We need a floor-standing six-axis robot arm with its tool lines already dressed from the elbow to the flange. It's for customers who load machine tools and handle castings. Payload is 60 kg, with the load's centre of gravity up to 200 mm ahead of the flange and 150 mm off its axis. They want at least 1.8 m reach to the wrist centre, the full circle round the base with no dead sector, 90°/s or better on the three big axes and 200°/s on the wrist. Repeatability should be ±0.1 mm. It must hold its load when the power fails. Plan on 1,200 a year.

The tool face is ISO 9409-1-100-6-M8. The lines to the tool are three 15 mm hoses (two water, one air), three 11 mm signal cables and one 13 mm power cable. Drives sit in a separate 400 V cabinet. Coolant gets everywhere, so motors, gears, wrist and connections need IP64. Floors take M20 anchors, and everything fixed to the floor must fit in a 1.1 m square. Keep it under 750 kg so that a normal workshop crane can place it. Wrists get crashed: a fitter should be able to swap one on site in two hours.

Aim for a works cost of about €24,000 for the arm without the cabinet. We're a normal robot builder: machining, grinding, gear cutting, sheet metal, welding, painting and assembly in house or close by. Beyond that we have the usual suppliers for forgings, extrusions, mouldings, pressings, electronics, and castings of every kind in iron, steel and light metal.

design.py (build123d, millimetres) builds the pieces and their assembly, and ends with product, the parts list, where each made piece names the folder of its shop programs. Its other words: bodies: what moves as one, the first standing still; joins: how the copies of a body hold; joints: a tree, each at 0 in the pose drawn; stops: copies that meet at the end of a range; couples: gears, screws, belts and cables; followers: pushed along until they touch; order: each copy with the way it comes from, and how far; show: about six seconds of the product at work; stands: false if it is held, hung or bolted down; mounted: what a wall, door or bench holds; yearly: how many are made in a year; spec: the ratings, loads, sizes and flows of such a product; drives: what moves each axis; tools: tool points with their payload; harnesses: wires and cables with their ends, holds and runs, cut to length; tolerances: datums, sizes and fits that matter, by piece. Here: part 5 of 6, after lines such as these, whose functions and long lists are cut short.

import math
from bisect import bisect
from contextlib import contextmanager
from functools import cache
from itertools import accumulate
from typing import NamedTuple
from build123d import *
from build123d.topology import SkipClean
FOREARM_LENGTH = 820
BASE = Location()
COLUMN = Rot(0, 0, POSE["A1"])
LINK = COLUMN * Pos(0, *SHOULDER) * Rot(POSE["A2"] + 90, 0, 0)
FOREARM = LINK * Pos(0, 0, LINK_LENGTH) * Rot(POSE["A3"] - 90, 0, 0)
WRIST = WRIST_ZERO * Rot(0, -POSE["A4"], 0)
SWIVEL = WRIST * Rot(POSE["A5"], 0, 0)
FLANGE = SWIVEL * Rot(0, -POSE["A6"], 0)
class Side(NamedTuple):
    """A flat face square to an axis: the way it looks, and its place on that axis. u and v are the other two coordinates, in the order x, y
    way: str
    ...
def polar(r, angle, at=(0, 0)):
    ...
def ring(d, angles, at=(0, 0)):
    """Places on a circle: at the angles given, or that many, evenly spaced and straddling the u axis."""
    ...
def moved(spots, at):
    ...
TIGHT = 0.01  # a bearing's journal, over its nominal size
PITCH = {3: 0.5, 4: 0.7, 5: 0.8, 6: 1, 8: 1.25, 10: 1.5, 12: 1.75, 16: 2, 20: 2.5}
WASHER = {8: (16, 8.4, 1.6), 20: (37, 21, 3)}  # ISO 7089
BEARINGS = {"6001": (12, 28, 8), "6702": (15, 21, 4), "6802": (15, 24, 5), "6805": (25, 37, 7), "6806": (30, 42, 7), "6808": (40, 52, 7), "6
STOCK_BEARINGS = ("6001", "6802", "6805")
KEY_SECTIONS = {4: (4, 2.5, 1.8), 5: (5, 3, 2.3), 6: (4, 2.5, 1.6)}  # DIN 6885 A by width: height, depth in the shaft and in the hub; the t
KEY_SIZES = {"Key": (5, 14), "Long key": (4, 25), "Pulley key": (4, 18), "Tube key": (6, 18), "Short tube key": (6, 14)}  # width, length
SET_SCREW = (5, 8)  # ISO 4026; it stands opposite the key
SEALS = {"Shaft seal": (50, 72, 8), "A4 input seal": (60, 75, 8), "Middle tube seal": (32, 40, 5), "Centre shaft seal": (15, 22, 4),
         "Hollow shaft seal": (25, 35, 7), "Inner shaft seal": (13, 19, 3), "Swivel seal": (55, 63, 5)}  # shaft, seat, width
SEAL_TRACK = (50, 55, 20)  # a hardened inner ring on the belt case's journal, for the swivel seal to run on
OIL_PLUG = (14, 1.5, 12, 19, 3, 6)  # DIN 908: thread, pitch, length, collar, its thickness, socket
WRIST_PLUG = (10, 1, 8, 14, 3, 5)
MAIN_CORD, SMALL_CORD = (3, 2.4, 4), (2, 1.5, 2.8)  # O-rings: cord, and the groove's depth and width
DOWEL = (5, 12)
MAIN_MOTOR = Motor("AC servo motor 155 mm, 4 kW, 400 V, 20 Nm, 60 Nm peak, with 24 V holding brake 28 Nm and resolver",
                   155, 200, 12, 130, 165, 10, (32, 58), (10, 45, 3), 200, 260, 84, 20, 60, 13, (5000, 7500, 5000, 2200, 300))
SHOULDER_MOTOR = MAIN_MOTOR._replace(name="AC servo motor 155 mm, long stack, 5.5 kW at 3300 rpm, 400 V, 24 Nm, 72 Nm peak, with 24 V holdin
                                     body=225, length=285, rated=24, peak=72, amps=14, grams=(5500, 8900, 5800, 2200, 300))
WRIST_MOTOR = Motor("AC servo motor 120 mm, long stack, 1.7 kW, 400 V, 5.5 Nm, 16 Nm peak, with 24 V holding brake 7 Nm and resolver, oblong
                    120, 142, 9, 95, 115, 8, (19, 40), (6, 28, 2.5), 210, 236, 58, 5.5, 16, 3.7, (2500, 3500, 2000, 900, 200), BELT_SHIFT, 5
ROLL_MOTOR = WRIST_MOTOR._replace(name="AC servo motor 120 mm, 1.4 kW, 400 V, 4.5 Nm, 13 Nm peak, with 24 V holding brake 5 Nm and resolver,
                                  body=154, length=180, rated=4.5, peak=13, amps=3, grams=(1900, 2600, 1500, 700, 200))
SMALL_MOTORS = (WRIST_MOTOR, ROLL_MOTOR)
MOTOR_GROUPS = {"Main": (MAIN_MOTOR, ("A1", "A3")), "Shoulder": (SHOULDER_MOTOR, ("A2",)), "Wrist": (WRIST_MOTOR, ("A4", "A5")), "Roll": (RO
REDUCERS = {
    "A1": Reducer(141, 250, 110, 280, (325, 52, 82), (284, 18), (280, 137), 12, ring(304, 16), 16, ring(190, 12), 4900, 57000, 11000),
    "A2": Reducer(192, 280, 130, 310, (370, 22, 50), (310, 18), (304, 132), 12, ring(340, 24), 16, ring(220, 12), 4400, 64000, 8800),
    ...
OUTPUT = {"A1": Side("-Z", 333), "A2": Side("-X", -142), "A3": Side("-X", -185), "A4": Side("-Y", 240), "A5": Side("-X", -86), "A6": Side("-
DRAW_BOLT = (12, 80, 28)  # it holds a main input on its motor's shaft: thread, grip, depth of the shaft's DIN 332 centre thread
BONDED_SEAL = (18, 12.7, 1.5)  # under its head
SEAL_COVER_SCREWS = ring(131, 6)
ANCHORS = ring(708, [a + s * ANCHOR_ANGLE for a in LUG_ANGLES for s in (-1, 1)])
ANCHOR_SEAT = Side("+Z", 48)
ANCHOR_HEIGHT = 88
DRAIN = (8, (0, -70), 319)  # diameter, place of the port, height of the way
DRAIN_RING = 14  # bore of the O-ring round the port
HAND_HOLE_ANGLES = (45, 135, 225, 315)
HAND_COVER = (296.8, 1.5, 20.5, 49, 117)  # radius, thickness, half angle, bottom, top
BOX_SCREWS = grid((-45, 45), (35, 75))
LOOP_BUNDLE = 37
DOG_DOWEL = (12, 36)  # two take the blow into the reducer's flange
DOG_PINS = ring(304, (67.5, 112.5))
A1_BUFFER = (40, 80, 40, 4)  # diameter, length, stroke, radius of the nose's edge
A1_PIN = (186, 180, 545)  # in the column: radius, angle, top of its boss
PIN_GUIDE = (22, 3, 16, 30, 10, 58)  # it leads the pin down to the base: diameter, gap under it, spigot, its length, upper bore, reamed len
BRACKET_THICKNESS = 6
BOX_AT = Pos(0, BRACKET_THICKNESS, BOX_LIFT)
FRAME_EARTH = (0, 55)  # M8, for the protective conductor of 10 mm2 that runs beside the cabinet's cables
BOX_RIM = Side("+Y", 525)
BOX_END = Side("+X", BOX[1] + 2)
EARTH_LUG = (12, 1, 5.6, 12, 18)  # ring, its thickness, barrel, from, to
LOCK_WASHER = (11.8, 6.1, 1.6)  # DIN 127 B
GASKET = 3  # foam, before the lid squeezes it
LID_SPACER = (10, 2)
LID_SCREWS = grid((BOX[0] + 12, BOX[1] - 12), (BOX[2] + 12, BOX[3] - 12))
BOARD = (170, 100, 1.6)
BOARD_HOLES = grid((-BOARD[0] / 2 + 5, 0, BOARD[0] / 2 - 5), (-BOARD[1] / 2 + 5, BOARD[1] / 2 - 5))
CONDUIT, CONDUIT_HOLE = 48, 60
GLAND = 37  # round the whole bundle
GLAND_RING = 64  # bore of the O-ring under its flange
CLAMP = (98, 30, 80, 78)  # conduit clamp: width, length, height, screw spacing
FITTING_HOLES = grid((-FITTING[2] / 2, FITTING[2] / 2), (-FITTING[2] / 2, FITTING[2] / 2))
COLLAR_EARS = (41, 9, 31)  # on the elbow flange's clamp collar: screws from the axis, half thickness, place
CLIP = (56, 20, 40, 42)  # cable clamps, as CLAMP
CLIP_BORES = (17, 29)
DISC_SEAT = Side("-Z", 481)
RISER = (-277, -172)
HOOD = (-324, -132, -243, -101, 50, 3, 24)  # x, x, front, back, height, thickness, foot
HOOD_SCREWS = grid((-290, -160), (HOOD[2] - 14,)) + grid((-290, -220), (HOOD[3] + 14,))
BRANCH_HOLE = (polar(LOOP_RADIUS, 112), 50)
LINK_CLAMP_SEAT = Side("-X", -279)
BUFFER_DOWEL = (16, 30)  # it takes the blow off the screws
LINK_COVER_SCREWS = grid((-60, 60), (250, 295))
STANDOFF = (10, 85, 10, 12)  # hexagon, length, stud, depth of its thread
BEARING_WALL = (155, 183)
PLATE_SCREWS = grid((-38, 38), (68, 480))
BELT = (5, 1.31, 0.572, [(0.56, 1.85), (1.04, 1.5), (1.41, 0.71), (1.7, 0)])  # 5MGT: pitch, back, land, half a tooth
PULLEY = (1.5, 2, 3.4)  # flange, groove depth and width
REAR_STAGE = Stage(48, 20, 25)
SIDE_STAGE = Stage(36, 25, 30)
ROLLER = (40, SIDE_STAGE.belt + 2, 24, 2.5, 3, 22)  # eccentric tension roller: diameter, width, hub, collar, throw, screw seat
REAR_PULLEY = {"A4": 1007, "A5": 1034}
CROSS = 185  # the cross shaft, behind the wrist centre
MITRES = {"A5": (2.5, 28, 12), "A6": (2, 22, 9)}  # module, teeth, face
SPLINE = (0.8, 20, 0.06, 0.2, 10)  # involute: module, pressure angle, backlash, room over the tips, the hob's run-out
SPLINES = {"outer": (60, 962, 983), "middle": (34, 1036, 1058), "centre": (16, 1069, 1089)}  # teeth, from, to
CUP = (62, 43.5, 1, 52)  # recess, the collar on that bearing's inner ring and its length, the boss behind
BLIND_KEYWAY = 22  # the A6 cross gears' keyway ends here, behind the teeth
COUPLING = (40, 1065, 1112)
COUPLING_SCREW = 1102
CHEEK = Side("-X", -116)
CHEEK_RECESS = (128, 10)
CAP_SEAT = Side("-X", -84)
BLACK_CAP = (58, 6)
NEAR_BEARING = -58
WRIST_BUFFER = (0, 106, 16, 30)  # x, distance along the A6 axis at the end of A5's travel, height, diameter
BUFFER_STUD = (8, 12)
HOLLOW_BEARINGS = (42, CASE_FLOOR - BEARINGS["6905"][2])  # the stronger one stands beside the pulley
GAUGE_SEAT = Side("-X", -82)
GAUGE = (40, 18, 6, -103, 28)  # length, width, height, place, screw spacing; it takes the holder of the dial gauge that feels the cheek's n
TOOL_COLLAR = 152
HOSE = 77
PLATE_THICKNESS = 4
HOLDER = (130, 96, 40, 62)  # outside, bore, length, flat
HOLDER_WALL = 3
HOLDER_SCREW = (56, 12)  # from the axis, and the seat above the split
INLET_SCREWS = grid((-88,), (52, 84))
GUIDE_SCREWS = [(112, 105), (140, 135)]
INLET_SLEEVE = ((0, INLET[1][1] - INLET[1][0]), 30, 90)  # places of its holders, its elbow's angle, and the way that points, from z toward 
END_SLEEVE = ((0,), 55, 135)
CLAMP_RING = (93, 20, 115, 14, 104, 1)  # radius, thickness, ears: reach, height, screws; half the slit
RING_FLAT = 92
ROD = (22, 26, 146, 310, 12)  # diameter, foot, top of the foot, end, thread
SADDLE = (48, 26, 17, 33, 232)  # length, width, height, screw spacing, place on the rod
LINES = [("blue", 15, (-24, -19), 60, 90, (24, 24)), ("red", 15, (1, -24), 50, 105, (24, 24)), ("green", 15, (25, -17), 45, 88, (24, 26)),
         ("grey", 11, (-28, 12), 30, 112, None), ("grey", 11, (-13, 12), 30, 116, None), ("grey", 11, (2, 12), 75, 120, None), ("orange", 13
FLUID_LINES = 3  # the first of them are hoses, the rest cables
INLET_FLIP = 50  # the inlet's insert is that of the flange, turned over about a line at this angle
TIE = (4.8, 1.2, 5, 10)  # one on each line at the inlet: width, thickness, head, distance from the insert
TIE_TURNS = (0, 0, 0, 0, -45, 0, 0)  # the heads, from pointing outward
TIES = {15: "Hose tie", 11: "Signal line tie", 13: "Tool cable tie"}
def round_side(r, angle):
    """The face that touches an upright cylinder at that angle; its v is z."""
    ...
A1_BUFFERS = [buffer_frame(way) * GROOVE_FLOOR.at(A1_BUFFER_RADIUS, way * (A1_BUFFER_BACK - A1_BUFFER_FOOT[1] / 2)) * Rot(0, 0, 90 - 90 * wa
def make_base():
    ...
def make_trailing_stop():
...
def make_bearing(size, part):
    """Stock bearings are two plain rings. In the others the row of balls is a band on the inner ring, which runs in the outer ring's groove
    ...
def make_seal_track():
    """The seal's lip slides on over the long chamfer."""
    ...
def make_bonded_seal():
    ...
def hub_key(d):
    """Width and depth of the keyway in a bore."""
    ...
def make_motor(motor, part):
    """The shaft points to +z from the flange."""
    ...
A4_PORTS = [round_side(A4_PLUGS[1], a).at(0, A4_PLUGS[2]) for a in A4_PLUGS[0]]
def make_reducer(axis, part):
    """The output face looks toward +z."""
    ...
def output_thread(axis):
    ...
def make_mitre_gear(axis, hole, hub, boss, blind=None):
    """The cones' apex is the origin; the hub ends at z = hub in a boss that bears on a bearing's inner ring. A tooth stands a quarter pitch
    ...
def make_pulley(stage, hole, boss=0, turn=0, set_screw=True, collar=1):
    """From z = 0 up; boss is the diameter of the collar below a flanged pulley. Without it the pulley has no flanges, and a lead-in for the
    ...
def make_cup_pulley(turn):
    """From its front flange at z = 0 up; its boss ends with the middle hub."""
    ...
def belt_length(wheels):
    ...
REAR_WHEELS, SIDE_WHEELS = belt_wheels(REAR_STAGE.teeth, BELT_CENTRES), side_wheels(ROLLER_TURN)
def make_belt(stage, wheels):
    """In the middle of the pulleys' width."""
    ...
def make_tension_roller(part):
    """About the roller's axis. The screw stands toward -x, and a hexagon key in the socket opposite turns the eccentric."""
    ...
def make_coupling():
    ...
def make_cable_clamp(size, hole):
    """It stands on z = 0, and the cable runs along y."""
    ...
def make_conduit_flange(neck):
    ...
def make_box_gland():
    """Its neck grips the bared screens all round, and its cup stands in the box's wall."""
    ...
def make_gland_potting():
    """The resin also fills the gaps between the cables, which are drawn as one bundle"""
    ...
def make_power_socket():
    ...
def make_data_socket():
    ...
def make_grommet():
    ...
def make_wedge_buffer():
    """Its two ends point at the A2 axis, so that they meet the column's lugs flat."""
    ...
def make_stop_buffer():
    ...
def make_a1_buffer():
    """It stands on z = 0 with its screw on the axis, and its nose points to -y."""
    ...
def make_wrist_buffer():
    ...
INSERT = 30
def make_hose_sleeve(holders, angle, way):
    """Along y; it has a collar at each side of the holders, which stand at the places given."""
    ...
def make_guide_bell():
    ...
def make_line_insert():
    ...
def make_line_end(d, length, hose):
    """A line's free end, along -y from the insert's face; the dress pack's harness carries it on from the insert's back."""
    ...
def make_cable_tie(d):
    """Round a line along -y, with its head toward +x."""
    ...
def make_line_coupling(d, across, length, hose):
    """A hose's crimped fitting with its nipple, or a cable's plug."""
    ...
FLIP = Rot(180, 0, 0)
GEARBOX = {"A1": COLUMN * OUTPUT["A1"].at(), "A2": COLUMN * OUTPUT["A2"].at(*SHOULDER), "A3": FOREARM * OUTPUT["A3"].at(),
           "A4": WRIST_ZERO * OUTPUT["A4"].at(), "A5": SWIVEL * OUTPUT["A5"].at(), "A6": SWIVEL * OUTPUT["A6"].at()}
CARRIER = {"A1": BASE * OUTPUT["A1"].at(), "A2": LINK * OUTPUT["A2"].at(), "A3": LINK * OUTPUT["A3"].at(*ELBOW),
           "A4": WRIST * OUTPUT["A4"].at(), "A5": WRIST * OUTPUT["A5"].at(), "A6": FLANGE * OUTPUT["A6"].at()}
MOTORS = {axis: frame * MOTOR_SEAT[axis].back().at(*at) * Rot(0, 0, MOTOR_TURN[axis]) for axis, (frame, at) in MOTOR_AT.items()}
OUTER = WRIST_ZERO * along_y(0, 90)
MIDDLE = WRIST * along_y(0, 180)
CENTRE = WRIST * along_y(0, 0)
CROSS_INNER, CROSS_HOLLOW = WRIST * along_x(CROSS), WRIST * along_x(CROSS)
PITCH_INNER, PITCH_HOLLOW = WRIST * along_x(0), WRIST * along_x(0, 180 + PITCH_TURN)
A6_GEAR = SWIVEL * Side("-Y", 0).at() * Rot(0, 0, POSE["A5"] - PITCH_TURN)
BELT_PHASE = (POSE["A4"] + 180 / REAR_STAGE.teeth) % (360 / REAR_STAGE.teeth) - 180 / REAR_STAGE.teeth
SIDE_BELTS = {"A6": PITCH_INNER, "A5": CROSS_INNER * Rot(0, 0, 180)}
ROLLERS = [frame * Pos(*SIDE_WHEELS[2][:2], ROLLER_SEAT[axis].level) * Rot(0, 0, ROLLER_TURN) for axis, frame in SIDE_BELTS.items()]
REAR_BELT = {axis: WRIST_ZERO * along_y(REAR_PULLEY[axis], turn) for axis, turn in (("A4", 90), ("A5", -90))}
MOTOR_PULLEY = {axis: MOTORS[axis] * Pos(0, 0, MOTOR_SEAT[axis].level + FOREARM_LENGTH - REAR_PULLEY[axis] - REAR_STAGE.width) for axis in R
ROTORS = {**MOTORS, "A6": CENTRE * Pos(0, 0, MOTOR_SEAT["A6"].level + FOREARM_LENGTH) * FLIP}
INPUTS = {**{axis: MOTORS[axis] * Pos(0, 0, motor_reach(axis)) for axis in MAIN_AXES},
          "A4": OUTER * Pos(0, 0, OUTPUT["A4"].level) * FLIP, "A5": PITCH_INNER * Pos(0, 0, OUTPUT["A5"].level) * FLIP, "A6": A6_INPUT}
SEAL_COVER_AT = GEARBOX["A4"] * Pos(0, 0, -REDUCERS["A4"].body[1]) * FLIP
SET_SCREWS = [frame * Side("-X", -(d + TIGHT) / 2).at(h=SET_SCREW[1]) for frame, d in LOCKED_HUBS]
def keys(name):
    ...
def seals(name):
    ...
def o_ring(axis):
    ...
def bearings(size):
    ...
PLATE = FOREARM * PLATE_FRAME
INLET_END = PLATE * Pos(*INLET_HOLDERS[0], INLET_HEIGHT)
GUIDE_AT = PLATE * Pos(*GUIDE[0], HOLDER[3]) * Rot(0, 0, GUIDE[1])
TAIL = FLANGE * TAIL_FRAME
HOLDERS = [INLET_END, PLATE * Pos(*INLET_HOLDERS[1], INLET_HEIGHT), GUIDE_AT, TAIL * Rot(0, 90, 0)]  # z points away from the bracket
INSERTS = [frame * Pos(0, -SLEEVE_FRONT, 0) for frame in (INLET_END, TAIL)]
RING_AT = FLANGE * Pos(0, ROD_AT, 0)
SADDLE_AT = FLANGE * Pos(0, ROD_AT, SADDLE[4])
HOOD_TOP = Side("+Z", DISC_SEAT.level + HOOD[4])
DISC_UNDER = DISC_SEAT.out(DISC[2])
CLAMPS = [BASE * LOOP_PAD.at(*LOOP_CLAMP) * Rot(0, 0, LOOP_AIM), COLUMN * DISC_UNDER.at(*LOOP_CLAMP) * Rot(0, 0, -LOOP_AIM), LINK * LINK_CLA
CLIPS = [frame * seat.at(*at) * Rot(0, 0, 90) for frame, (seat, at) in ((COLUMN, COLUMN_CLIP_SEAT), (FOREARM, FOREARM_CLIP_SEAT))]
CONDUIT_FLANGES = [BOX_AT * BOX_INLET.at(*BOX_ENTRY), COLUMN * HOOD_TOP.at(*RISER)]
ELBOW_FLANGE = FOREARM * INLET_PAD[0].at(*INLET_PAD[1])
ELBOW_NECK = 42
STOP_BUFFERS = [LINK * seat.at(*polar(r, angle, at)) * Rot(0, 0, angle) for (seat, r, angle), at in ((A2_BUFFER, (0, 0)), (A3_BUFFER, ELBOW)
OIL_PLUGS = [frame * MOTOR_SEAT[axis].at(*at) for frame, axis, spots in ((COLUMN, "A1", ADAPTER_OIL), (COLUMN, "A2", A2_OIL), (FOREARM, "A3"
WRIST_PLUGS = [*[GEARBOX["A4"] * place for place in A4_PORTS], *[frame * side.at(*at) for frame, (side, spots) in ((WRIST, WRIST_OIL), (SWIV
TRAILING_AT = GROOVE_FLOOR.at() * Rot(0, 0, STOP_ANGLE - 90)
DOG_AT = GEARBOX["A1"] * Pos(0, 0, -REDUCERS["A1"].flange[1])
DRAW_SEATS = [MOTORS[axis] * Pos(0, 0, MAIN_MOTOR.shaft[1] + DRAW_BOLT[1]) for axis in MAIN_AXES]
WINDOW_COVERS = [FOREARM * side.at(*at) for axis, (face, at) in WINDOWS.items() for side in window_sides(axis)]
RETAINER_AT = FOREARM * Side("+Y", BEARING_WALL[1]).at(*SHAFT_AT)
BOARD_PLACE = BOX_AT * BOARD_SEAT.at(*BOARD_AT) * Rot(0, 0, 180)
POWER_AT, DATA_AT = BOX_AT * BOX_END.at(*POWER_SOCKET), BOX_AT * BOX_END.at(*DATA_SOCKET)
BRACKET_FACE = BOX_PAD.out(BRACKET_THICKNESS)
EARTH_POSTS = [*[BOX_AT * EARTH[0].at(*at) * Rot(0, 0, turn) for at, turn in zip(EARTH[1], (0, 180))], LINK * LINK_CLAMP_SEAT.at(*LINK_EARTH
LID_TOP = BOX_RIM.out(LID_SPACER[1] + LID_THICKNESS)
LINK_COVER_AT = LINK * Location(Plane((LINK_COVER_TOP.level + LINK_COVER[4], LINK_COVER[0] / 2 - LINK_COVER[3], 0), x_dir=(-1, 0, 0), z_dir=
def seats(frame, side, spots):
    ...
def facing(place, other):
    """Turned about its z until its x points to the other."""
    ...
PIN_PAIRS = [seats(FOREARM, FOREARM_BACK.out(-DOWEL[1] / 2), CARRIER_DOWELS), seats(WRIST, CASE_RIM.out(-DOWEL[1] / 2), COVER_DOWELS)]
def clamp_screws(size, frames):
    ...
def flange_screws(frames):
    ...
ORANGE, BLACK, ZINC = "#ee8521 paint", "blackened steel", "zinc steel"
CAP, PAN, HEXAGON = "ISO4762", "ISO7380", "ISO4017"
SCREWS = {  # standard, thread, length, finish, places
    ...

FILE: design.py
    "Hand hole screw": (PAN, 6, 10, BLACK, [round_side(sum(HAND_COVER[:2]), a + b).at(0, z) for a in HAND_HOLE_ANGLES for b, z, d in HAND_COVER_HOLES]),
    "Box screw": (CAP, 8, 20, ZINC, seats(BOX_AT, BOX_FLOOR, BOX_SCREWS)),
    "Bracket screw": (CAP, 8, 20, ZINC, seats(BASE, BRACKET_FACE, BOX_SCREWS)),
    "Frame earth screw": (CAP, 8, 20, ZINC, [BRACKET_FACE.at(*FRAME_EARTH, WASHER[8][2])]),
    "Lid screw": (PAN, 6, 12, ZINC, seats(BOX_AT, LID_TOP, LID_SCREWS)),
    "Earth screw": (CAP, 6, 12, ZINC, [place * Pos(0, 0, EARTH_LUG[1] + LOCK_WASHER[2]) for place in EARTH_POSTS]),
    "Board screw": (CAP, 3, 8, ZINC, seats(BOARD_PLACE, Side("+Z", BOARD[2]), BOARD_HOLES)),
    "Power socket screw": (CAP, 4, 12, ZINC, seats(BOX_AT, BOX_END.out(4), POWER_SOCKET_HOLES)),
    "Data socket screw": (CAP, 3, 10, ZINC, seats(BOX_AT, BOX_END.out(3), DATA_SOCKET_HOLES)),
    "Conduit clamp screw": (CAP, 6, 70, ZINC, clamp_screws(CLAMP, CLAMPS[::2])),
    "Disc clamp screw": (CAP, 6, 65, ZINC, clamp_screws(CLAMP, CLAMPS[1:2])),
    "Cable clamp screw": (CAP, 6, 30, ZINC, clamp_screws(CLIP, CLIPS)),
    "Conduit flange screw": (CAP, 5, 16, ORANGE, flange_screws(CONDUIT_FLANGES)),
    "Elbow flange screw": (CAP, 5, 16, ZINC, flange_screws([ELBOW_FLANGE])),
    "Hood screw": (PAN, 6, 10, ORANGE, seats(COLUMN, DISC_SEAT.back().out(HOOD[5]), HOOD_SCREWS)),
    "Plate screw": (PAN, 6, 16, ZINC, seats(PLATE, Side("+Z", PLATE_THICKNESS), PLATE_SCREWS)),
    "Guide screw": (PAN, 6, 10, BLACK, seats(PLATE, Side("+Z", PLATE_THICKNESS), GUIDE_SCREWS)),
    "Slide screw": (HEXAGON, 6, 16, BLACK, seats(PLATE, Side("+Z", PLATE_THICKNESS + BRACKET_THICKNESS), INLET_SCREWS)),
    "Holder foot screw": (PAN, 5, 8, ZINC, [place for frame in HOLDERS for place in seats(frame, Side("+Z", HOLDER_WALL - HOLDER[3]), holder_screws((0, 0)))]),
    "Holder screw": (CAP, 6, 30, BLACK, [place for frame in HOLDERS for place in seats(frame, Side("+Z", HOLDER_SCREW[1]), ring(2 * HOLDER_SCREW[0], (0, 180)))]),
    "Ring screw": (CAP, 6, 25, BLACK, [RING_AT * Rot(0, turn, 0) * Pos(CLAMP_RING[4], 0, CLAMP_RING[3]) for turn in (0, 180)]),
    "Saddle screw": (CAP, 6, 40, ZINC, seats(FLANGE, Side("-X", -SADDLE[2]), SADDLE_SCREWS)),
    "Comb screw": (CAP, 6, 16, ZINC, seats(FLANGE, Side("-X", SADDLE[2]), ROD_COMB_SCREWS))}
HOLDER_NUTS = [place * Rot(0, 0, 30) for frame in HOLDERS for place in seats(frame, Side("-Z", -HOLDER_SCREW[1]), ring(2 * HOLDER_SCREW[0], (0, 180)))]
M5_NUTS = seats(COLUMN, HOOD_TOP.out(-HOOD[5]).back(), moved(FITTING_HOLES, RISER))


def screws(name):
    standard, d, length, finish, places = SCREWS[name]
    return [place * make_screw(standard, d, length) for place in places]


def line_place(k, end):
    """Its x points away from the middle of the insert."""
    x, z = LINES[k][2]
    angle = math.degrees(math.atan2(z, x))
    return INSERTS[end] * Rot(0, -(angle if end else 2 * INLET_FLIP - angle), 0) * Pos(math.hypot(x, z), 0, 0)


def line_end(k, end):
    colour, d, at, *lengths, coupling = LINES[k]
    return line_place(k, end) * make_line_end(d, lengths[end], k < FLUID_LINES)


TIED = [(TIES[line[1]], line_place(k, 0) * Rot(0, TIE_TURNS[k], 0), k) for k, line in enumerate(LINES)]


def ties(name):
    return [place * make_cable_tie(LINES[k][1]) for piece, place, k in TIED if piece == name]

def line_coupling(k):
    colour, d, (x, z), inlet, length, coupling = LINES[k]
    return INSERTS[1] * Pos(x, -length, z) * make_line_coupling(d, *coupling, k < FLUID_LINES)


if __name__ == "__main__":
    hand_hole_cover, window_cover, inner_shaft, hollow_shaft = make_hand_hole_cover(), make_window_cover(), make_inner_shaft(), make_hollow_shaft()
    holder_half, clamp_ring, rod_saddle = make_holder_half(), make_clamp_ring(), make_rod_saddle()
    assembly = Compound(children=[
        BASE * make_base(),  # Base-1
        Rot(0, 0, 180) * make_drum_front(),  # Drum front-1
        BASE * make_drum_rear(),  # Drum rear-1
        *[Rot(0, 0, a) * hand_hole_cover for a in HAND_HOLE_ANGLES],  # Hand hole cover
        *[Pos(*at) * make_anchor_stud() for at in ANCHORS],  # Anchor stud
        *[ANCHOR_SEAT.at(*at) * make_washer(20) for at in ANCHORS],  # Anchor washer
        *[ANCHOR_SEAT.at(*at, 3) * make_nut(20) for at in ANCHORS],  # Anchor nut
        TRAILING_AT * make_trailing_stop(),  # Trailing stop-1
        *[place * make_a1_buffer() for place in A1_BUFFERS],  # A1 buffer
        DOG_AT * make_stop_dog(),  # Stop dog-1
        *[DOG_AT * Pos(*at, -DOG_DOWEL[1] / 2) * make_dowel(DOG_DOWEL[0] + TIGHT, DOG_DOWEL[1]) for at in DOG_PINS],  # Dog dowel
        Pos(*DRAIN[1], OUTPUT["A1"].level - SMALL_CORD[1] / 2) * make_o_ring(DRAIN_RING, SMALL_CORD[0]),  # Drain O-ring-1
        BRACKET_FACE.back().at() * make_box_bracket(),  # Box bracket-1
        BRACKET_FACE.at(*FRAME_EARTH) * make_washer(8),  # Frame earth washer-1
        BOX_AT * make_connector_box(),  # Connector box-1
        BOX_AT * LID_TOP.back().at() * make_box_lid(),  # Box lid-1
        BOX_AT * BOX_RIM.out(GASKET).back().at() * make_lid_gasket(),  # Lid gasket-1
        *[BOX_AT * BOX_RIM.at(*at) * make_lid_spacer() for at in LID_SCREWS],  # Lid spacer
        *[place * make_earth_lug() for place in EARTH_POSTS],  # Earth lug
        *[place * Pos(0, 0, EARTH_LUG[1]) * make_lock_washer() for place in EARTH_POSTS],  # Earth lock washer
        BOARD_PLACE * make_resolver_board(),  # Resolver board-1
        POWER_AT * make_power_socket(),  # Power socket-1
        DATA_AT * make_data_socket(),  # Data socket-1
        COLUMN * make_column(),  # Column-1
        COLUMN * Pos(*polar(*A1_PIN[:2]), OUTPUT["A1"].level + PIN_GUIDE[1]) * make_pin_guide(),  # Pin guide-1
        COLUMN * make_motor_adapter(),  # Motor adapter-1
        COLUMN * DISC_UNDER.back().at() * make_disc(),  # Disc-1
        COLUMN * DISC_UNDER.back().at(*BRANCH_HOLE[0]) * make_grommet(),  # Grommet-1
        COLUMN * Pos(0, HOOD[2] - HOOD[6], DISC_SEAT.level) * Rot(0, 0, 90) * make_conduit_hood(),  # Conduit hood-1
        LINK * make_link_arm(),  # Link arm-1
        LINK_COVER_AT * make_link_cover(),  # Link cover-1
        *[place * make_standoff() for place in seats(LINK, LINK_CLAMP_SEAT, LINK_COVER_SCREWS)],  # Standoff
        FOREARM * make_forearm(),  # Forearm-1
        FOREARM * make_motor_carrier(),  # Motor carrier-1
        *[place * window_cover for place in WINDOW_COVERS],  # Window cover
        RETAINER_AT * make_bearing_retainer(),  # Bearing retainer-1
        SEAL_COVER_AT * make_seal_cover(),  # Seal cover-1
        WRIST * make_wrist_body(),  # Wrist body-1
        WRIST * make_belt_case(),  # Belt case-1
        WRIST * make_belt_cover(),  # Belt cover-1
        WRIST * CHEEK.at(h=-CHEEK_RECESS[1]) * make_pitch_cap(),  # Pitch cap-1
        WRIST * CAP_SEAT.at(*CROSS_AT, 1 - BLACK_CAP[1]) * make_black_cap(),  # Black cap-1
        SWIVEL * make_swivel_housing(),  # Swivel housing-1
        SWIVEL * GAUGE_SEAT.at(GAUGE[3], 0) * make_gauge_block(),  # Gauge block-1
        FLANGE * make_tool_flange(),  # Tool flange-1
        *[MOTORS[axis] * make_motor(MAIN_MOTOR, "housing") for axis in MOTOR_GROUPS["Main"][1]],  # Main motor housing
        *[MOTORS[axis] * make_motor(MAIN_MOTOR, "stator") for axis in MOTOR_GROUPS["Main"][1]],  # Main motor stator
        *[MOTORS[axis] * make_motor(MAIN_MOTOR, "brake") for axis in MOTOR_GROUPS["Main"][1]],  # Main motor brake
        *[MOTORS[axis] * make_motor(MAIN_MOTOR, "resolver") for axis in MOTOR_GROUPS["Main"][1]],  # Main motor resolver
        *[ROTORS[axis] * make_motor(MAIN_MOTOR, "rotor") for axis in MOTOR_GROUPS["Main"][1]],  # Main motor rotor
        MOTORS["A2"] * make_motor(SHOULDER_MOTOR, "housing"),  # Shoulder motor housing-1
        MOTORS["A2"] * make_motor(SHOULDER_MOTOR, "stator"),  # Shoulder motor stator-1
        MOTORS["A2"] * make_motor(SHOULDER_MOTOR, "brake"),  # Shoulder motor brake-1
        MOTORS["A2"] * make_motor(SHOULDER_MOTOR, "resolver"),  # Shoulder motor resolver-1
        ROTORS["A2"] * make_motor(SHOULDER_MOTOR, "rotor"),  # Shoulder motor rotor-1
        *[MOTORS[axis] * make_motor(WRIST_MOTOR, "housing") for axis in MOTOR_GROUPS["Wrist"][1]],  # Wrist motor housing
        *[MOTORS[axis] * make_motor(WRIST_MOTOR, "stator") for axis in MOTOR_GROUPS["Wrist"][1]],  # Wrist motor stator
        *[MOTORS[axis] * make_motor(WRIST_MOTOR, "brake") for axis in MOTOR_GROUPS["Wrist"][1]],  # Wrist motor brake
        *[MOTORS[axis] * make_motor(WRIST_MOTOR, "resolver") for axis in MOTOR_GROUPS["Wrist"][1]],  # Wrist motor resolver
        *[ROTORS[axis] * make_motor(WRIST_MOTOR, "rotor") for axis in MOTOR_GROUPS["Wrist"][1]],  # Wrist motor rotor
        MOTORS["A6"] * make_motor(ROLL_MOTOR, "housing"),  # Roll motor housing-1
        MOTORS["A6"] * make_motor(ROLL_MOTOR, "stator"),  # Roll motor stator-1
        MOTORS["A6"] * make_motor(ROLL_MOTOR, "brake"),  # Roll motor brake-1
        MOTORS["A6"] * make_motor(ROLL_MOTOR, "resolver"),  # Roll motor resolver-1
        ROTORS["A6"] * make_motor(ROLL_MOTOR, "rotor"),  # Roll motor rotor-1
        GEARBOX["A1"] * make_reducer("A1", "case"),  # A1 reducer case-1
        CARRIER["A1"] * make_reducer("A1", "carrier"),  # A1 reducer carrier-1
        CARRIER["A1"] * make_reducer("A1", "discs"),  # A1 reducer discs-1
        INPUTS["A1"] * make_reducer("A1", "input"),  # A1 reducer input-1
        GEARBOX["A2"] * make_reducer("A2", "case"),  # A2 reducer case-1
        CARRIER["A2"] * make_reducer("A2", "carrier"),  # A2 reducer carrier-1
        CARRIER["A2"] * make_reducer("A2", "discs"),  # A2 reducer discs-1
        INPUTS["A2"] * make_reducer("A2", "input"),  # A2 reducer input-1
        GEARBOX["A3"] * make_reducer("A3", "case"),  # A3 reducer case-1
        CARRIER["A3"] * make_reducer("A3", "carrier"),  # A3 reducer carrier-1
        CARRIER["A3"] * make_reducer("A3", "discs"),  # A3 reducer discs-1
        INPUTS["A3"] * make_reducer("A3", "input"),  # A3 reducer input-1
        GEARBOX["A4"] * make_reducer("A4", "case"),  # A4 reducer case-1
        CARRIER["A4"] * make_reducer("A4", "carrier"),  # A4 reducer carrier-1
        CARRIER["A4"] * make_reducer("A4", "discs"),  # A4 reducer discs-1
        INPUTS["A4"] * make_reducer("A4", "input"),  # A4 reducer input-1
        GEARBOX["A5"] * make_reducer("A5", "case"),  # A5 reducer case-1
        CARRIER["A5"] * make_reducer("A5", "carrier"),  # A5 reducer carrier-1
        CARRIER["A5"] * make_reducer("A5", "discs"),  # A5 reducer discs-1
        INPUTS["A5"] * make_reducer("A5", "input"),  # A5 reducer input-1
        GEARBOX["A6"] * make_reducer("A6", "case"),  # A6 reducer case-1
        CARRIER["A6"] * make_reducer("A6", "carrier"),  # A6 reducer carrier-1
        CARRIER["A6"] * make_reducer("A6", "discs"),  # A6 reducer discs-1
        INPUTS["A6"] * make_reducer("A6", "input"),  # A6 reducer input-1
        o_ring("A1"),  # A1 O-ring-1
        o_ring("A2"),  # A2 O-ring-1
        o_ring("A3"),  # A3 O-ring-1
        o_ring("A4"),  # A4 O-ring-1
        o_ring("A5"),  # A5 O-ring-1
        o_ring("A6"),  # A6 O-ring-1
        *seals("Shaft seal"),  # Shaft seal
        *seals("A4 input seal"),  # A4 input seal
        *seals("Middle tube seal"),  # Middle tube seal
        *seals("Centre shaft seal"),  # Centre shaft seal
        *seals("Hollow shaft seal"),  # Hollow shaft seal
        *seals("Inner shaft seal"),  # Inner shaft seal
        *seals("Swivel seal"),  # Swivel seal
        PITCH_INNER * Pos(0, 0, JOURNAL_END) * make_seal_track(),  # Seal track-1
        *[place * make_bonded_seal() for place in DRAW_SEATS],  # Draw bolt seal
        *[place * make_oil_plug(OIL_PLUG) for place in OIL_PLUGS],  # Oil plug
        *[place * make_oil_plug(WRIST_PLUG) for place in WRIST_PLUGS],  # Wrist oil plug
        OUTER * make_outer_tube(),  # Outer tube-1
        MIDDLE * make_middle_tube(),  # Middle tube-1
        CENTRE * make_centre_shaft(),  # Centre shaft-1
        OUTER * make_outer_hub(),  # Outer hub-1
        MIDDLE * make_middle_hub(),  # Middle hub-1
        *[place * inner_shaft for place in (CROSS_INNER, PITCH_INNER)],  # Inner shaft
        *[place * hollow_shaft for place in (CROSS_HOLLOW, PITCH_HOLLOW)],  # Hollow shaft
        MIDDLE * Pos(0, 0, CROSS) * make_mitre_gear("A5", 30, 51, 33),  # A5 input gear-1
        CROSS_INNER * FLIP * make_mitre_gear("A5", 12, -NEAR_BEARING, 17),  # A5 cross gear-1
        *[place * make_mitre_gear("A6", 15, 31, 17) for place in (CENTRE * Pos(0, 0, CROSS), A6_GEAR)],  # A6 input gear
        *[place * make_mitre_gear("A6", 22, HOLLOW_BEARINGS[0], 28, BLIND_KEYWAY) for place in (CROSS_HOLLOW, PITCH_HOLLOW)],  # A6 cross gear
        OUTER * Pos(0, 0, REAR_PULLEY["A4"]) * make_pulley(REAR_STAGE, 60, 65, set_screw=False, collar=REAR_PULLEY["A4"] - FOREARM_LENGTH - BEARING_WALL[1]),  # Outer tube pulley-1
        MIDDLE * Pos(0, 0, REAR_PULLEY["A5"]) * make_cup_pulley(BELT_PHASE),  # Middle tube pulley-1
        *[place * make_pulley(REAR_STAGE, WRIST_MOTOR.shaft[0]) for place in MOTOR_PULLEY.values()],  # Motor pulley
        *[place * Pos(0, 0, SIDE_PULLEY["A6"]) * make_pulley(SIDE_STAGE, 22, 28) for place in (CROSS_HOLLOW, PITCH_HOLLOW)],  # A6 pulley
        *[place * Pos(0, 0, SIDE_PULLEY["A5"] + SIDE_STAGE.width) * FLIP * make_pulley(SIDE_STAGE, 12, 17, set_screw=False) for place in (CROSS_INNER, PITCH_INNER)],  # A5 pulley
        *[place * make_belt(REAR_STAGE, REAR_WHEELS) for place in REAR_BELT.values()],  # Rear belt
        *[frame * Pos(0, 0, SIDE_PULLEY[axis]) * make_belt(SIDE_STAGE, SIDE_WHEELS) for axis, frame in SIDE_BELTS.items()],  # Wrist belt
        *[place * make_tension_roller("hub") for place in ROLLERS],  # Tension roller hub
        *[place * make_tension_roller("ring") for place in ROLLERS],  # Tension roller ring
        WRIST * CASE_FOOT.at(*ROLLER_AT["A6"]) * make_nut(8),  # Roller nut-1
        CENTRE * make_coupling(),  # Coupling-1
        *keys("Key"),  # Key
        *keys("Long key"),  # Long key
        *keys("Pulley key"),  # Pulley key
        *keys("Tube key"),  # Tube key
        *keys("Short tube key"),  # Short tube key
        *[place * make_set_screw() for place in SET_SCREWS],  # Set screw
        *[place * make_bearing("6810", "outer") for place in bearings("6810")],  # Bearing 6810 outer ring
        *[place * make_bearing("6810", "inner") for place in bearings("6810")],  # Bearing 6810 inner ring
        *[place * make_bearing("6806", "outer") for place in bearings("6806")],  # Bearing 6806 outer ring
        *[place * make_bearing("6806", "inner") for place in bearings("6806")],  # Bearing 6806 inner ring
        *[place * make_bearing("6802", "outer") for place in bearings("6802")],  # Bearing 6802 outer ring
        *[place * make_bearing("6802", "inner") for place in bearings("6802")],  # Bearing 6802 inner ring
        *[place * make_bearing("6805", "outer") for place in bearings("6805")],  # Bearing 6805 outer ring
        *[place * make_bearing("6805", "inner") for place in bearings("6805")],  # Bearing 6805 inner ring
        *[place * make_bearing("6905", "outer") for place in bearings("6905")],  # Bearing 6905 outer ring
        *[place * make_bearing("6905", "inner") for place in bearings("6905")],  # Bearing 6905 inner ring
        *[place * make_bearing("6001", "outer") for place in bearings("6001")],  # Bearing 6001 outer ring
        *[place * make_bearing("6001", "inner") for place in bearings("6001")],  # Bearing 6001 inner ring
        *[place * make_bearing("6702", "outer") for place in bearings("6702")],  # Bearing 6702 outer ring
        *[place * make_bearing("6702", "inner") for place in bearings("6702")],  # Bearing 6702 inner ring
        *[place * make_bearing("6808", "outer") for place in bearings("6808")],  # Bearing 6808 outer ring
        *[place * make_bearing("6808", "inner") for place in bearings("6808")],  # Bearing 6808 inner ring
        *[place * make_bearing("6812", "outer") for place in bearings("6812")],  # Bearing 6812 outer ring
        *[place * make_bearing("6812", "inner") for place in bearings("6812")],  # Bearing 6812 inner ring
        *[first * make_dowel(*DOWEL) for first, second in PIN_PAIRS],  # Dowel
        *[facing(second, first) * make_diamond_pin() for first, second in PIN_PAIRS],  # Diamond pin
        STOP_BUFFERS[0] * make_wedge_buffer(),  # Wedge buffer-1
        STOP_BUFFERS[1] * make_stop_buffer(),  # Stop buffer-1
        *[place * Pos(0, 0, -BUFFER_DOWEL[1] / 2) * make_dowel(BUFFER_DOWEL[0] + TIGHT, BUFFER_DOWEL[1]) for place in STOP_BUFFERS],  # Buffer dowel
        *[WRIST * buffer_seat(way).at(*WRIST_BUFFER_AT) * make_wrist_buffer() for way in (1, -1)],  # Wrist buffer
        *[place * make_cable_clamp(CLAMP, LOOP_BUNDLE) for place in CLAMPS[:2]],  # Loop clamp
        CLAMPS[2] * make_cable_clamp(CLAMP, CONDUIT),  # Conduit clamp-1
        CLIPS[0] * make_cable_clamp(CLIP, CLIP_BORES[0]),  # Shoulder clamp-1
        CLIPS[1] * make_cable_clamp(CLIP, CLIP_BORES[1]),  # Forearm clamp-1
        CONDUIT_FLANGES[0] * make_box_gland(),  # Box gland-1
        CONDUIT_FLANGES[0] * make_gland_potting(),  # Gland potting-1
        CONDUIT_FLANGES[0] * Pos(0, 0, SMALL_CORD[1] / 2) * make_o_ring(GLAND_RING, SMALL_CORD[0]),  # Gland O-ring-1
        CONDUIT_FLANGES[1] * make_conduit_flange(14),  # Conduit flange-1
        ELBOW_FLANGE * make_conduit_flange(ELBOW_NECK),  # Elbow flange-1
        PLATE * Rot(0, 0, 180) * make_loop_plate(),  # Loop plate-1
        PLATE * Pos(0, 0, PLATE_THICKNESS) * make_inlet_slide(),  # Inlet slide-1
        PLATE * Pos(0, 0, -BRACKET_THICKNESS) * make_guide_bracket(),  # Guide bracket-1
        *[place * turn * holder_half for place in HOLDERS for turn in (FLIP, Location())],  # Holder half
        INLET_END * make_hose_sleeve(*INLET_SLEEVE),  # Inlet sleeve-1
        GUIDE_AT * make_guide_bell(),  # Guide bell-1
        TAIL * make_hose_sleeve(*END_SLEEVE),  # End sleeve-1
        *[place * make_line_insert() for place in (INSERTS[0] * Pos(0, INSERT, 0) * Rot(0, -2 * INLET_FLIP, 0) * FLIP, INSERTS[1])],  # Line insert
        *ties("Hose tie"),  # Hose tie
        *ties("Signal line tie"),  # Signal line tie
        *ties("Tool cable tie"),  # Tool cable tie
        *[RING_AT * Rot(0, turn, 0) * clamp_ring for turn in (0, 180)],  # Clamp ring
        RING_AT * make_hose_rod(),  # Hose rod-1
        *[SADDLE_AT * Rot(0, 0, turn) * rod_saddle for turn in (0, 180)],  # Rod saddle
        FLANGE * Side("+X", SADDLE[2]).at() * make_rod_plate(),  # Rod plate-1
        TAIL * make_line_comb(),  # Line comb-1
        line_end(0, 0),  # Water feed inlet end-1
        line_end(0, 1),  # Water feed tool end-1
        line_end(1, 0),  # Water return inlet end-1
        line_end(1, 1),  # Water return tool end-1
        line_end(2, 0),  # Air line inlet end-1
        line_end(2, 1),  # Air line tool end-1
        line_end(3, 0),  # Signal line A inlet end-1
        line_end(3, 1),  # Signal line A tool end-1
        line_end(4, 0),  # Signal line B inlet end-1
        line_end(4, 1),  # Signal line B tool end-1
        line_end(5, 0),  # Signal line C inlet end-1
        line_end(5, 1),  # Signal line C tool end-1
        line_end(6, 0),  # Tool cable inlet end-1
        line_end(6, 1),  # Tool cable tool end-1
        line_coupling(0),  # Water feed coupling-1
        line_coupling(1),  # Water return coupling-1
        line_coupling(2),  # Air line coupling-1
        line_coupling(6),  # Tool cable coupling-1
        *[place * make_nut(5) for place in M5_NUTS],  # M5 nut
        *[place * make_nut(6) for place in HOLDER_NUTS],  # Holder nut
        PLATE * Pos(0, 0, -BRACKET_THICKNESS) * make_nut_strip(),  # Nut strip-1
        *[screw for screw in screws("A1 output screw")],  # A1 output screw
        *[screw for screw in screws("A1 case screw")],  # A1 case screw
        *[screw for screw in screws("Adapter screw")],  # Adapter screw
        *[screw for screw in screws("Disc screw")],  # Disc screw
        *[screw for screw in screws("A2 case screw")],  # A2 case screw
        *[screw for screw in screws("A2 output screw")],  # A2 output screw
        *[screw for screw in screws("A3 case screw")],  # A3 case screw
        *[screw for screw in screws("A3 output screw")],  # A3 output screw
        *[screw for screw in screws("A4 case screw")],  # A4 case screw
        *[screw for screw in screws("A4 output screw")],  # A4 output screw
        *[screw for screw in screws("A5 case screw")],  # A5 case screw
        *[screw for screw in screws("A5 output screw")],  # A5 output screw
        *[screw for screw in screws("A6 case screw")],  # A6 case screw
        *[screw for screw in screws("A6 output screw")],  # A6 output screw
        *[screw for screw in screws("Main motor screw")],  # Main motor screw
        *[screw for screw in screws("Wrist motor screw")],  # Wrist motor screw
        *[screw for screw in screws("Carrier screw")],  # Carrier screw
        *[screw for screw in screws("Belt case screw")],  # Belt case screw
        *[screw for screw in screws("Long cover screw")],  # Long cover screw
        *[screw for screw in screws("Short cover screw")],  # Short cover screw
        *[screw for screw in screws("Gauge screw")],  # Gauge screw
        *[screw for screw in screws("Limiter screw")],  # Limiter screw
        *[screw for screw in screws("Buffer screw")],  # Buffer screw
        *[screw for screw in screws("Drum screw")],  # Drum screw
        *[screw for screw in screws("Hand hole screw")],  # Hand hole screw
        *[screw for screw in screws("Box screw")],  # Box screw
        *[screw for screw in screws("Lid screw")],  # Lid screw
        *[screw for screw in screws("Earth screw")],  # Earth screw
        *[screw for screw in screws("Board screw")],  # Board screw
        *[screw for screw in screws("Power socket screw")],  # Power socket screw
        *[screw for screw in screws("Data socket screw")],  # Data socket screw
        *[screw for screw in screws("Conduit clamp screw")],  # Conduit clamp screw
        *[screw for screw in screws("Disc clamp screw")],  # Disc clamp screw
        *[screw for screw in screws("Cable clamp screw")],  # Cable clamp screw
        *[screw for screw in screws("Conduit flange screw")],  # Conduit flange screw
        *[screw for screw in screws("Elbow flange screw")],  # Elbow flange screw
        *[screw for screw in screws("Hood screw")],  # Hood screw
        *[screw for screw in screws("Plate screw")],  # Plate screw
        *[screw for screw in screws("Guide screw")],  # Guide screw
        *[screw for screw in screws("Slide screw")],  # Slide screw
        *[screw for screw in screws("Holder foot screw")],  # Holder foot screw
        *[screw for screw in screws("Holder screw")],  # Holder screw
        *[screw for screw in screws("Ring screw")],  # Ring screw
        *[screw for screw in screws("Saddle screw")],  # Saddle screw
        *[screw for screw in screws("Comb screw")],  # Comb screw
        *[screw for screw in screws("Dog screw")],  # Dog screw
        *[screw for screw in screws("A1 buffer screw")],  # A1 buffer screw
        *[screw for screw in screws("Seal cover screw")],  # Seal cover screw
        *[screw for screw in screws("Roller screw")],  # Roller screw
        *[screw for screw in screws("Window screw")],  # Window screw
        *[screw for screw in screws("Link cover screw")],  # Link cover screw
        *[screw for screw in screws("Bracket screw")],  # Bracket screw
        *[screw for screw in screws("Frame earth screw")],  # Frame earth screw
        *[screw for screw in screws("Draw bolt")],  # Draw bolt
        *[screw for screw in screws("Retainer screw")],  # Retainer screw
        *[screw for screw in screws("Collar screw")],  # Collar screw
    ])


# ================================================================ product
def spot_in(frame, *p):
    return [round(v, 3) for v in (frame * Pos(*p)).position]


def way_in(frame, *d):
    return [round(v, 6) for v in (frame * Pos(*d)).position - frame.position]


def copies(name, *numbers):
    return [f"{name}-{k}" for k in numbers or (1,)]


def each(*names):
    """The first copy of each piece, or all copies of a screw."""
    return [f"{name}-{k + 1}" for name in names for k in range(len(SCREWS[name][4]) if name in SCREWS else 1)]


def pins(k):
    return [f"Dowel-{k}", f"Diamond pin-{k}"]


def made(name, material, finish, *threads):
    return {name: {"folder": name.lower().replace(" ", "_"), "material": material, "finish": finish, **({"threads": list(threads)} if threads else {})}}


def bought(name, material, finish, grams, threads=(), **more):
    return {"bought": name, "material": material, "finish": finish, "grams": round(grams, 2), **({"threads": list(threads)} if threads else {}), **more}


def thread(male, d, start, end, pitch=None):
    return {"male": male, "d": d, "pitch": pitch or PITCH[d], "from": [round(v, 3) for v in start], "to": [round(v, 3) for v in end]}


MOTOR_PARTS = {"housing": ("aluminium 6061-T6", "black paint"), "stator": ("copper", "copper"), "rotor": ("steel C45", "bright steel"), "brake": ("steel C45", BLACK), "resolver": ("steel C45", "brass")}
REDUCER_PARTS = ("case", "carrier", "discs", "input")
CENTRE_THREAD = thread(False, DRAW_BOLT[0], (0, 0, MAIN_MOTOR.shaft[1]), (0, 0, MAIN_MOTOR.shaft[1] - DRAW_BOLT[2]))
REDUCER_SHARES = {"A1": (40, 50, 8, 2), "A2": (32, 56, 10, 2), "A3": (34, 54, 9, 3), "A4": (35, 57, 2, 6), "A5": (46, 46, 6, 2), "A6": (59, 30, 4, 7)}  # per cent of the unit's mass
LINE_NAMES = ["Water feed", "Water return", "Air line", "Signal line A", "Signal line B", "Signal line C", "Tool cable"]
LINE_COLOURS = {"blue": "#4a62a8 plastic", "red": "#b8262a plastic", "green": "#8fb872 plastic", "grey": "#9a9a98 plastic", "orange": "#e8924a plastic"}
COUPLED = [k for k, line in enumerate(LINES) if line[-1]]

def reducer_piece(axis, part):
    unit = REDUCERS[axis]
    name = f"cycloidal reducer {unit.flange[0]} mm, ratio {unit.ratio}, {unit.rated} Nm rated, with angular contact main bearings for a tilting moment of {unit.tilt} Nm, and output seal" + " and inner seal" * (axis == "A4")
    threads = [thread(False, unit.output_screw, (*at, 0), (*at, -output_thread(axis))) for at in unit.output_holes] if part == "carrier" and axis != "A4" else []
    if (axis, part) == ("A1", "case"):
        threads = [thread(False, 8, (*at, -unit.body[1]), (*at, 16 - unit.body[1])) for at in ADAPTER_SCREWS]
    if (axis, part) == ("A4", "case"):
        threads = [*[thread(False, 4, (*at, -unit.body[1]), (*at, 10 - unit.body[1])) for at in SEAL_COVER_SCREWS],
                   *[thread(False, WRIST_PLUG[0], spot_in(place, 0, 0, 0), spot_in(place, 0, 0, -9), WRIST_PLUG[1]) for place in A4_PORTS]]
    return bought(name, "alloy steel 42CrMo4", ORANGE if part == "case" else "ground steel", unit.grams * REDUCER_SHARES[axis][REDUCER_PARTS.index(part)] / 100, threads)


def set_screw_thread(hole, outside, z):
    return thread(False, SET_SCREW[0], (-outside / 2, 0, z), (-hole / 2, 0, z))


def pulley_piece(stage, hole, grams, set_screw=True, recess=""):
    root = stage.teeth * BELT[0] / math.pi - 2 * (BELT[2] + PULLEY[1])
    return bought(f"timing pulley 5MGT, 5 mm pitch, {stage.teeth} teeth, {stage.belt} mm belt, bore {hole} F7, keyway {hub_key(hole)[0]} wide" + ", M5 side thread" * set_screw + recess, "steel C45", BLACK, grams, [set_screw_thread(hole, root, stage.width / 2)] * set_screw)


def gear_piece(axis, hole, grams):
    return bought(f"mitre gear module {MITRES[axis][0]}, {MITRES[axis][1]} teeth, case-hardened and lapped, bore {hole} F7, keyway {hub_key(hole)[0]} wide", "case-hardening steel 16MnCr5", "ground steel", grams)


def plug_piece(size, grams):
    d, pitch, length, collar, height, socket = size
    return bought(f"screw plug DIN908 M{d}x{pitch}, steel, hexagon socket {socket}, with captive FKM seal", SHEET, ZINC, grams, [thread(True, d, (0, 0, 0), (0, 0, -length), pitch)])


def belt_piece(stage, wheels, grams):
    length = round(belt_length(wheels))
    return bought(f"timing belt 5MGT, high-torque tooth form, 5 mm pitch, {stage.belt} wide, endless, {length} long, glass cords", "rubber", "black rubber", grams, flexible=True)


def bearing_piece(size):
    inner, outer, width = BEARINGS[size]
    return {"bought": f"BEARING {size}"} if size in STOCK_BEARINGS else bought(f"ball bearing {size}-2RS, {inner} x {outer} x {width}", "bearing steel", "ground steel", (outer ** 2 - inner ** 2) * width / 480)


# The foundry delivers the A356 castings solution-treated and aged to T6, as part of the casting step; the reducers' screws engage two diameters in them.
IRON, LIGHT, SHEET, BAR, ALLOY = "ductile iron", "aluminium A356", "mild steel S235", "aluminium 6061-T6", "alloy steel 42CrMo4"
COATED, SATIN = "#161616 paint", "#222222 paint"
PIECES = {
    **made("Base", IRON, ORANGE), **made("Column", IRON, ORANGE), **made("Link arm", IRON, ORANGE),
    **made("Forearm", LIGHT, ORANGE), **made("Motor carrier", LIGHT, ORANGE), **made("Wrist body", LIGHT, ORANGE), **made("Belt case", LIGHT, ORANGE),
    **made("Belt cover", LIGHT, ORANGE), **made("Swivel housing", LIGHT, ORANGE), **made("Connector box", LIGHT, COATED),
    **made("Drum front", "aluminium 5052-H32", COATED), **made("Drum rear", "aluminium 5052-H32", COATED), **made("Hand hole cover", SHEET, COATED), **made("Box lid", SHEET, COATED), **made("Lid gasket", "foam", "black rubber"),
    **made("Disc", SHEET, ORANGE), **made("Conduit hood", SHEET, ORANGE), **made("Resolver board", "FR4", "green"),
    **made("Motor adapter", BAR, "aluminium"), **made("Pitch cap", BAR, ORANGE), **made("Black cap", BAR, SATIN),
    **made("Gauge block", "stainless steel 304", "stainless steel"), **made("Tool flange", "steel C45", BLACK),
    **made("Trailing stop", "steel C45", BLACK), **made("Stop dog", IRON, BLACK), **made("Box bracket", SHEET, ZINC), **made("Nut strip", SHEET, ZINC),
    **made("Seal cover", BAR, "aluminium"), **made("Window cover", SHEET, ORANGE), **made("Link cover", SHEET, ORANGE),
    **made("Outer tube", "steel C45", "bright steel"), **made("Middle tube", "steel C45", "bright steel"), **made("Centre shaft", ALLOY, "bright steel"),
    **made("Inner shaft", ALLOY, "bright steel"), **made("Hollow shaft", ALLOY, "bright steel"),
    **made("Outer hub", ALLOY, "bright steel"), **made("Middle hub", ALLOY, "bright steel"), **made("Bearing retainer", SHEET, ZINC), **made("Pin guide", "steel C45", BLACK),
    **made("Loop plate", "aluminium 5052-H32", "#48484a paint"), **made("Inlet slide", SHEET, COATED), **made("Guide bracket", SHEET, COATED), **made("Rod plate", SHEET, COATED),
    **made("Holder half", "PA6-GF30", "#242424 plastic"), **made("Clamp ring", BAR, SATIN, thread(False, ROD[4], (0, 0, RING_FLAT), (0, 0, TOOL_COLLAR / 2))),
    **made("Hose rod", "steel C45", BLACK, thread(True, ROD[4], (0, 0, RING_FLAT - 3), (0, 0, RING_FLAT - ROD_THREAD))),
    **made("Rod saddle", BAR, SATIN), **made("Line comb", BAR, SATIN),
    **{f"{group} motor {part}": bought(motor.name, *look, grams, [CENTRE_THREAD] * (part == "rotor" and motor not in SMALL_MOTORS)) for group, (motor, axes) in MOTOR_GROUPS.items()
       for (part, look), grams in zip(MOTOR_PARTS.items(), motor.grams)},
    **{f"{axis} reducer {part}": reducer_piece(axis, part) for axis in REDUCERS for part in REDUCER_PARTS},
    **{f"{axis} O-ring": {"bought": "ORING {}x{}".format(*pilot_ring(axis))} for axis in REDUCERS}, "Gland O-ring": {"bought": f"ORING {GLAND_RING}x{SMALL_CORD[0]}"},
    "Drain O-ring": {"bought": f"ORING {DRAIN_RING}x{SMALL_CORD[0]}"}, "Draw bolt seal": bought("bonded seal M12, {1} x {0} x {2}, nitrile, 400 bar".format(*BONDED_SEAL), SHEET, ZINC, 1.2),
    "Seal track": bought("inner ring IR {} x {} x {}, hardened and plunge-ground for a shaft seal".format(*SEAL_TRACK), "bearing steel", "ground steel", 63),
    **{name: bought(f"rotary shaft seal {track} x {seat} x {width}, FKM", "rubber FKM", "black rubber", (seat ** 2 - track ** 2) * width / 580) for name, (track, seat, width) in SEALS.items()},
    "Oil plug": plug_piece(OIL_PLUG, 18), "Wrist oil plug": plug_piece(WRIST_PLUG, 7),
    "A5 input gear": gear_piece("A5", 30, 270), "A5 cross gear": gear_piece("A5", 12, 350), "A6 input gear": gear_piece("A6", 15, 90), "A6 cross gear": gear_piece("A6", 22, 130),
    "Outer tube pulley": pulley_piece(REAR_STAGE, 60, 300, False), "Middle tube pulley": pulley_piece(REAR_STAGE, 40, 430, False, f", recessed {CUP[0]} on one side"), "Motor pulley": pulley_piece(REAR_STAGE, 19, 750),
    "A6 pulley": pulley_piece(SIDE_STAGE, 22, 460), "A5 pulley": pulley_piece(SIDE_STAGE, 12, 530, False),
    "Rear belt": belt_piece(REAR_STAGE, REAR_WHEELS, 41), "Wrist belt": belt_piece(SIDE_STAGE, SIDE_WHEELS, 58),
    **{f"Tension roller {part}": bought("eccentric belt tension roller {0} x {1} on two sealed ball bearings, throw {4}, for an M8 screw".format(*ROLLER), "bearing steel", "ground steel", grams) for part, grams in (("hub", 85), ("ring", 125))},
    "Coupling": bought("servo shaft coupling 40 x 47, steel hubs, one splined for {1} teeth of module {0}, one bored 19 with keyway and M5 side thread, 30 Nm".format(SPLINE[0], SPLINES["centre"][0]),
                       "steel C45", BLACK, 340, [set_screw_thread(WRIST_MOTOR.shaft[0], COUPLING[0], COUPLING_SCREW)]),
    **{name: bought(f"parallel key DIN6885 A {width} x {KEY_SECTIONS[width][0]} x {length}, steel C45", "steel C45", "bright steel", width * KEY_SECTIONS[width][0] * length / 135) for name, (width, length) in KEY_SIZES.items()},
    "Set screw": {"bought": "ISO4026 M{}x{}".format(*SET_SCREW), "finish": BLACK},
    **{f"Bearing {size} {part} ring": bearing_piece(size) for size in BEARINGS for part in ("outer", "inner")},
    "Dowel": {"bought": "ISO2338 {}x{}".format(*DOWEL)}, "Diamond pin": bought("diamond locating pin {} x {}, hardened".format(*DOWEL), "bearing steel", "ground steel", 1.5),
    "Anchor stud": bought("chemical anchor stud M20, grade 8.8, its length above the floor", "bolt steel 23MnB4", ZINC, 215, [thread(True, 20, (0, 0, ANCHOR_HEIGHT), (0, 0, 0))]),
    "Anchor washer": {"bought": "ISO7089 M20", "finish": ORANGE}, "Anchor nut": {"bought": "ISO4032 M20"}, "M5 nut": {"bought": "ISO4032 M5"}, "Roller nut": {"bought": "ISO4032 M8"}, "Holder nut": {"bought": "ISO4032 M6"},
    "Earth lug": bought("crimp ring terminal M6, 4-6 mm2, bare", "copper", "tin", 1.8), "Earth lock washer": bought("spring lock washer M6, DIN 127 B, 6.1 x 11.8 x 1.6", "spring steel", ZINC, 0.9),
    "Lid spacer": bought("spacer ring {} x 6.4 x {}, aluminium".format(*LID_SPACER), BAR, "aluminium", 0.25),
    "Standoff": bought("hexagon standoff M6 x {1}, male and female, {0} across flats, steel".format(*STANDOFF), "free-cutting steel 11SMnPb30", ZINC, 56,
                       [thread(True, 6, (0, 0, 0), (0, 0, -STANDOFF[2])), thread(False, 6, (0, 0, STANDOFF[1]), (0, 0, STANDOFF[1] - STANDOFF[3]))]),
    **{name: bought(f"cable tie {TIE[0]} wide, natural polyamide, drawn tight on a {d} mm line", "PA6", "white plastic", 0.5, flexible=True) for d, name in TIES.items()},
    "Power socket": bought("heavy-duty connector size 16B, bulkhead housing with its gasket and a 40-pin insert, 500 V 16 A", "aluminium A380", "grey paint", 280),
    "Data socket": bought("M23 flange socket, 12 pins, with its gasket", "brass C360", "nickel", 45),
    "Grommet": bought("rubber grommet for a 50 mm hole in 6 mm plate", "rubber", "black rubber", 12),
    "Stop buffer": bought("stop buffer 84 x 36 x 26, polyurethane on a steel core", "steel C45", "black rubber", 280),
    "Wedge buffer": bought("wedge stop buffer 150 x 62 x 26, polyurethane on a steel core", "steel C45", "black rubber", 600),
    "Buffer dowel": bought("hardened dowel pin ISO8734 {} x {}".format(*BUFFER_DOWEL), "bearing steel", "ground steel", 47),
    "Dog dowel": bought("hardened dowel pin ISO8734 {} x {}".format(*DOG_DOWEL), "bearing steel", "ground steel", 32), "Frame earth washer": {"bought": "ISO7089 M8"},
    "A1 buffer": bought("crash damper {} x {} with foot, polymer core in a steel sleeve, polyurethane nose, 2.4 kJ over {} mm, 60 kN mean, 80 kN peak, for one full blow".format(*A1_BUFFER), "steel C45", BLACK, 420),
    "Wrist buffer": bought("polyurethane stop buffer {3} x {2} on a steel plate, one stud M{4}".format(*WRIST_BUFFER, BUFFER_STUD[0]), "rubber", "black rubber", 28, [thread(True, BUFFER_STUD[0], (0, 0, 0), (0, 0, -BUFFER_STUD[1]))]),
    "Loop clamp": bought(f"hinged cable clamp, heavy series, for a {LOOP_BUNDLE} mm bundle, polyamide", "PA6", "black plastic", 170),
    "Conduit clamp": bought("hinged conduit clamp for 48 mm conduit, polyamide", "PA6", "black plastic", 120),
    **{name: bought(f"hinged cable clamp {d} mm, polyamide", "PA6", "black plastic", 30) for name, d in zip(("Shoulder clamp", "Forearm clamp"), CLIP_BORES)},
    "Conduit flange": bought("split conduit flange for 48 mm conduit, short", "aluminium A380", ORANGE, 70),
    "Box gland": bought(f"EMC barrier gland flange for a {GLAND} mm bundle, with screen clamp and potting cup", "aluminium A380", "nickel", 170),
    "Gland potting": bought("two-part polyurethane potting resin, soft, poured round and between the cables", "rubber", "black rubber", 18),
    "Elbow flange": bought("split conduit flange for 48 mm conduit, with clamp collar", "PA6", "black plastic", 70,
                           [thread(False, 5, *[(way * COLLAR_EARS[1], y, COLLAR_EARS[2]) for way in (-1, 1)]) for y in (-COLLAR_EARS[0], COLLAR_EARS[0])]),
    "Inlet sleeve": bought("split end sleeve for 77 mm corrugated hose, long, with 30 degree elbow", "PA6", "#242424 plastic", 330),
    "End sleeve": bought("split end sleeve for 77 mm protective hose, short, with 55 degree elbow", "PA6", "#242424 plastic", 160),
    "Guide bell": bought("split trumpet sleeve for 77 mm hose, clamping", "PA6", "#2c2c2c plastic", 230),
    "Line insert": bought(f"slotted line insert for a {HOSE + 1} mm bore, 7 ways", "rubber NBR", "black rubber", 140),
    **{f"{name} {end} end": bought(f"{'hose' if k < FLUID_LINES else 'cable'} tail {line[1]} mm, {line[0]}", "PVC", LINE_COLOURS[line[0]], 20)
       for k, (name, line) in enumerate(zip(LINE_NAMES, LINES)) for end in ("inlet", "tool")},
    **{f"{LINE_NAMES[k]} coupling": bought("{} with union nut {}, for a {} mm line".format("hose fitting" if k < FLUID_LINES else "round plug", LINES[k][-1][0], LINES[k][1]), "brass C360", "nickel", 60) for k in COUPLED},
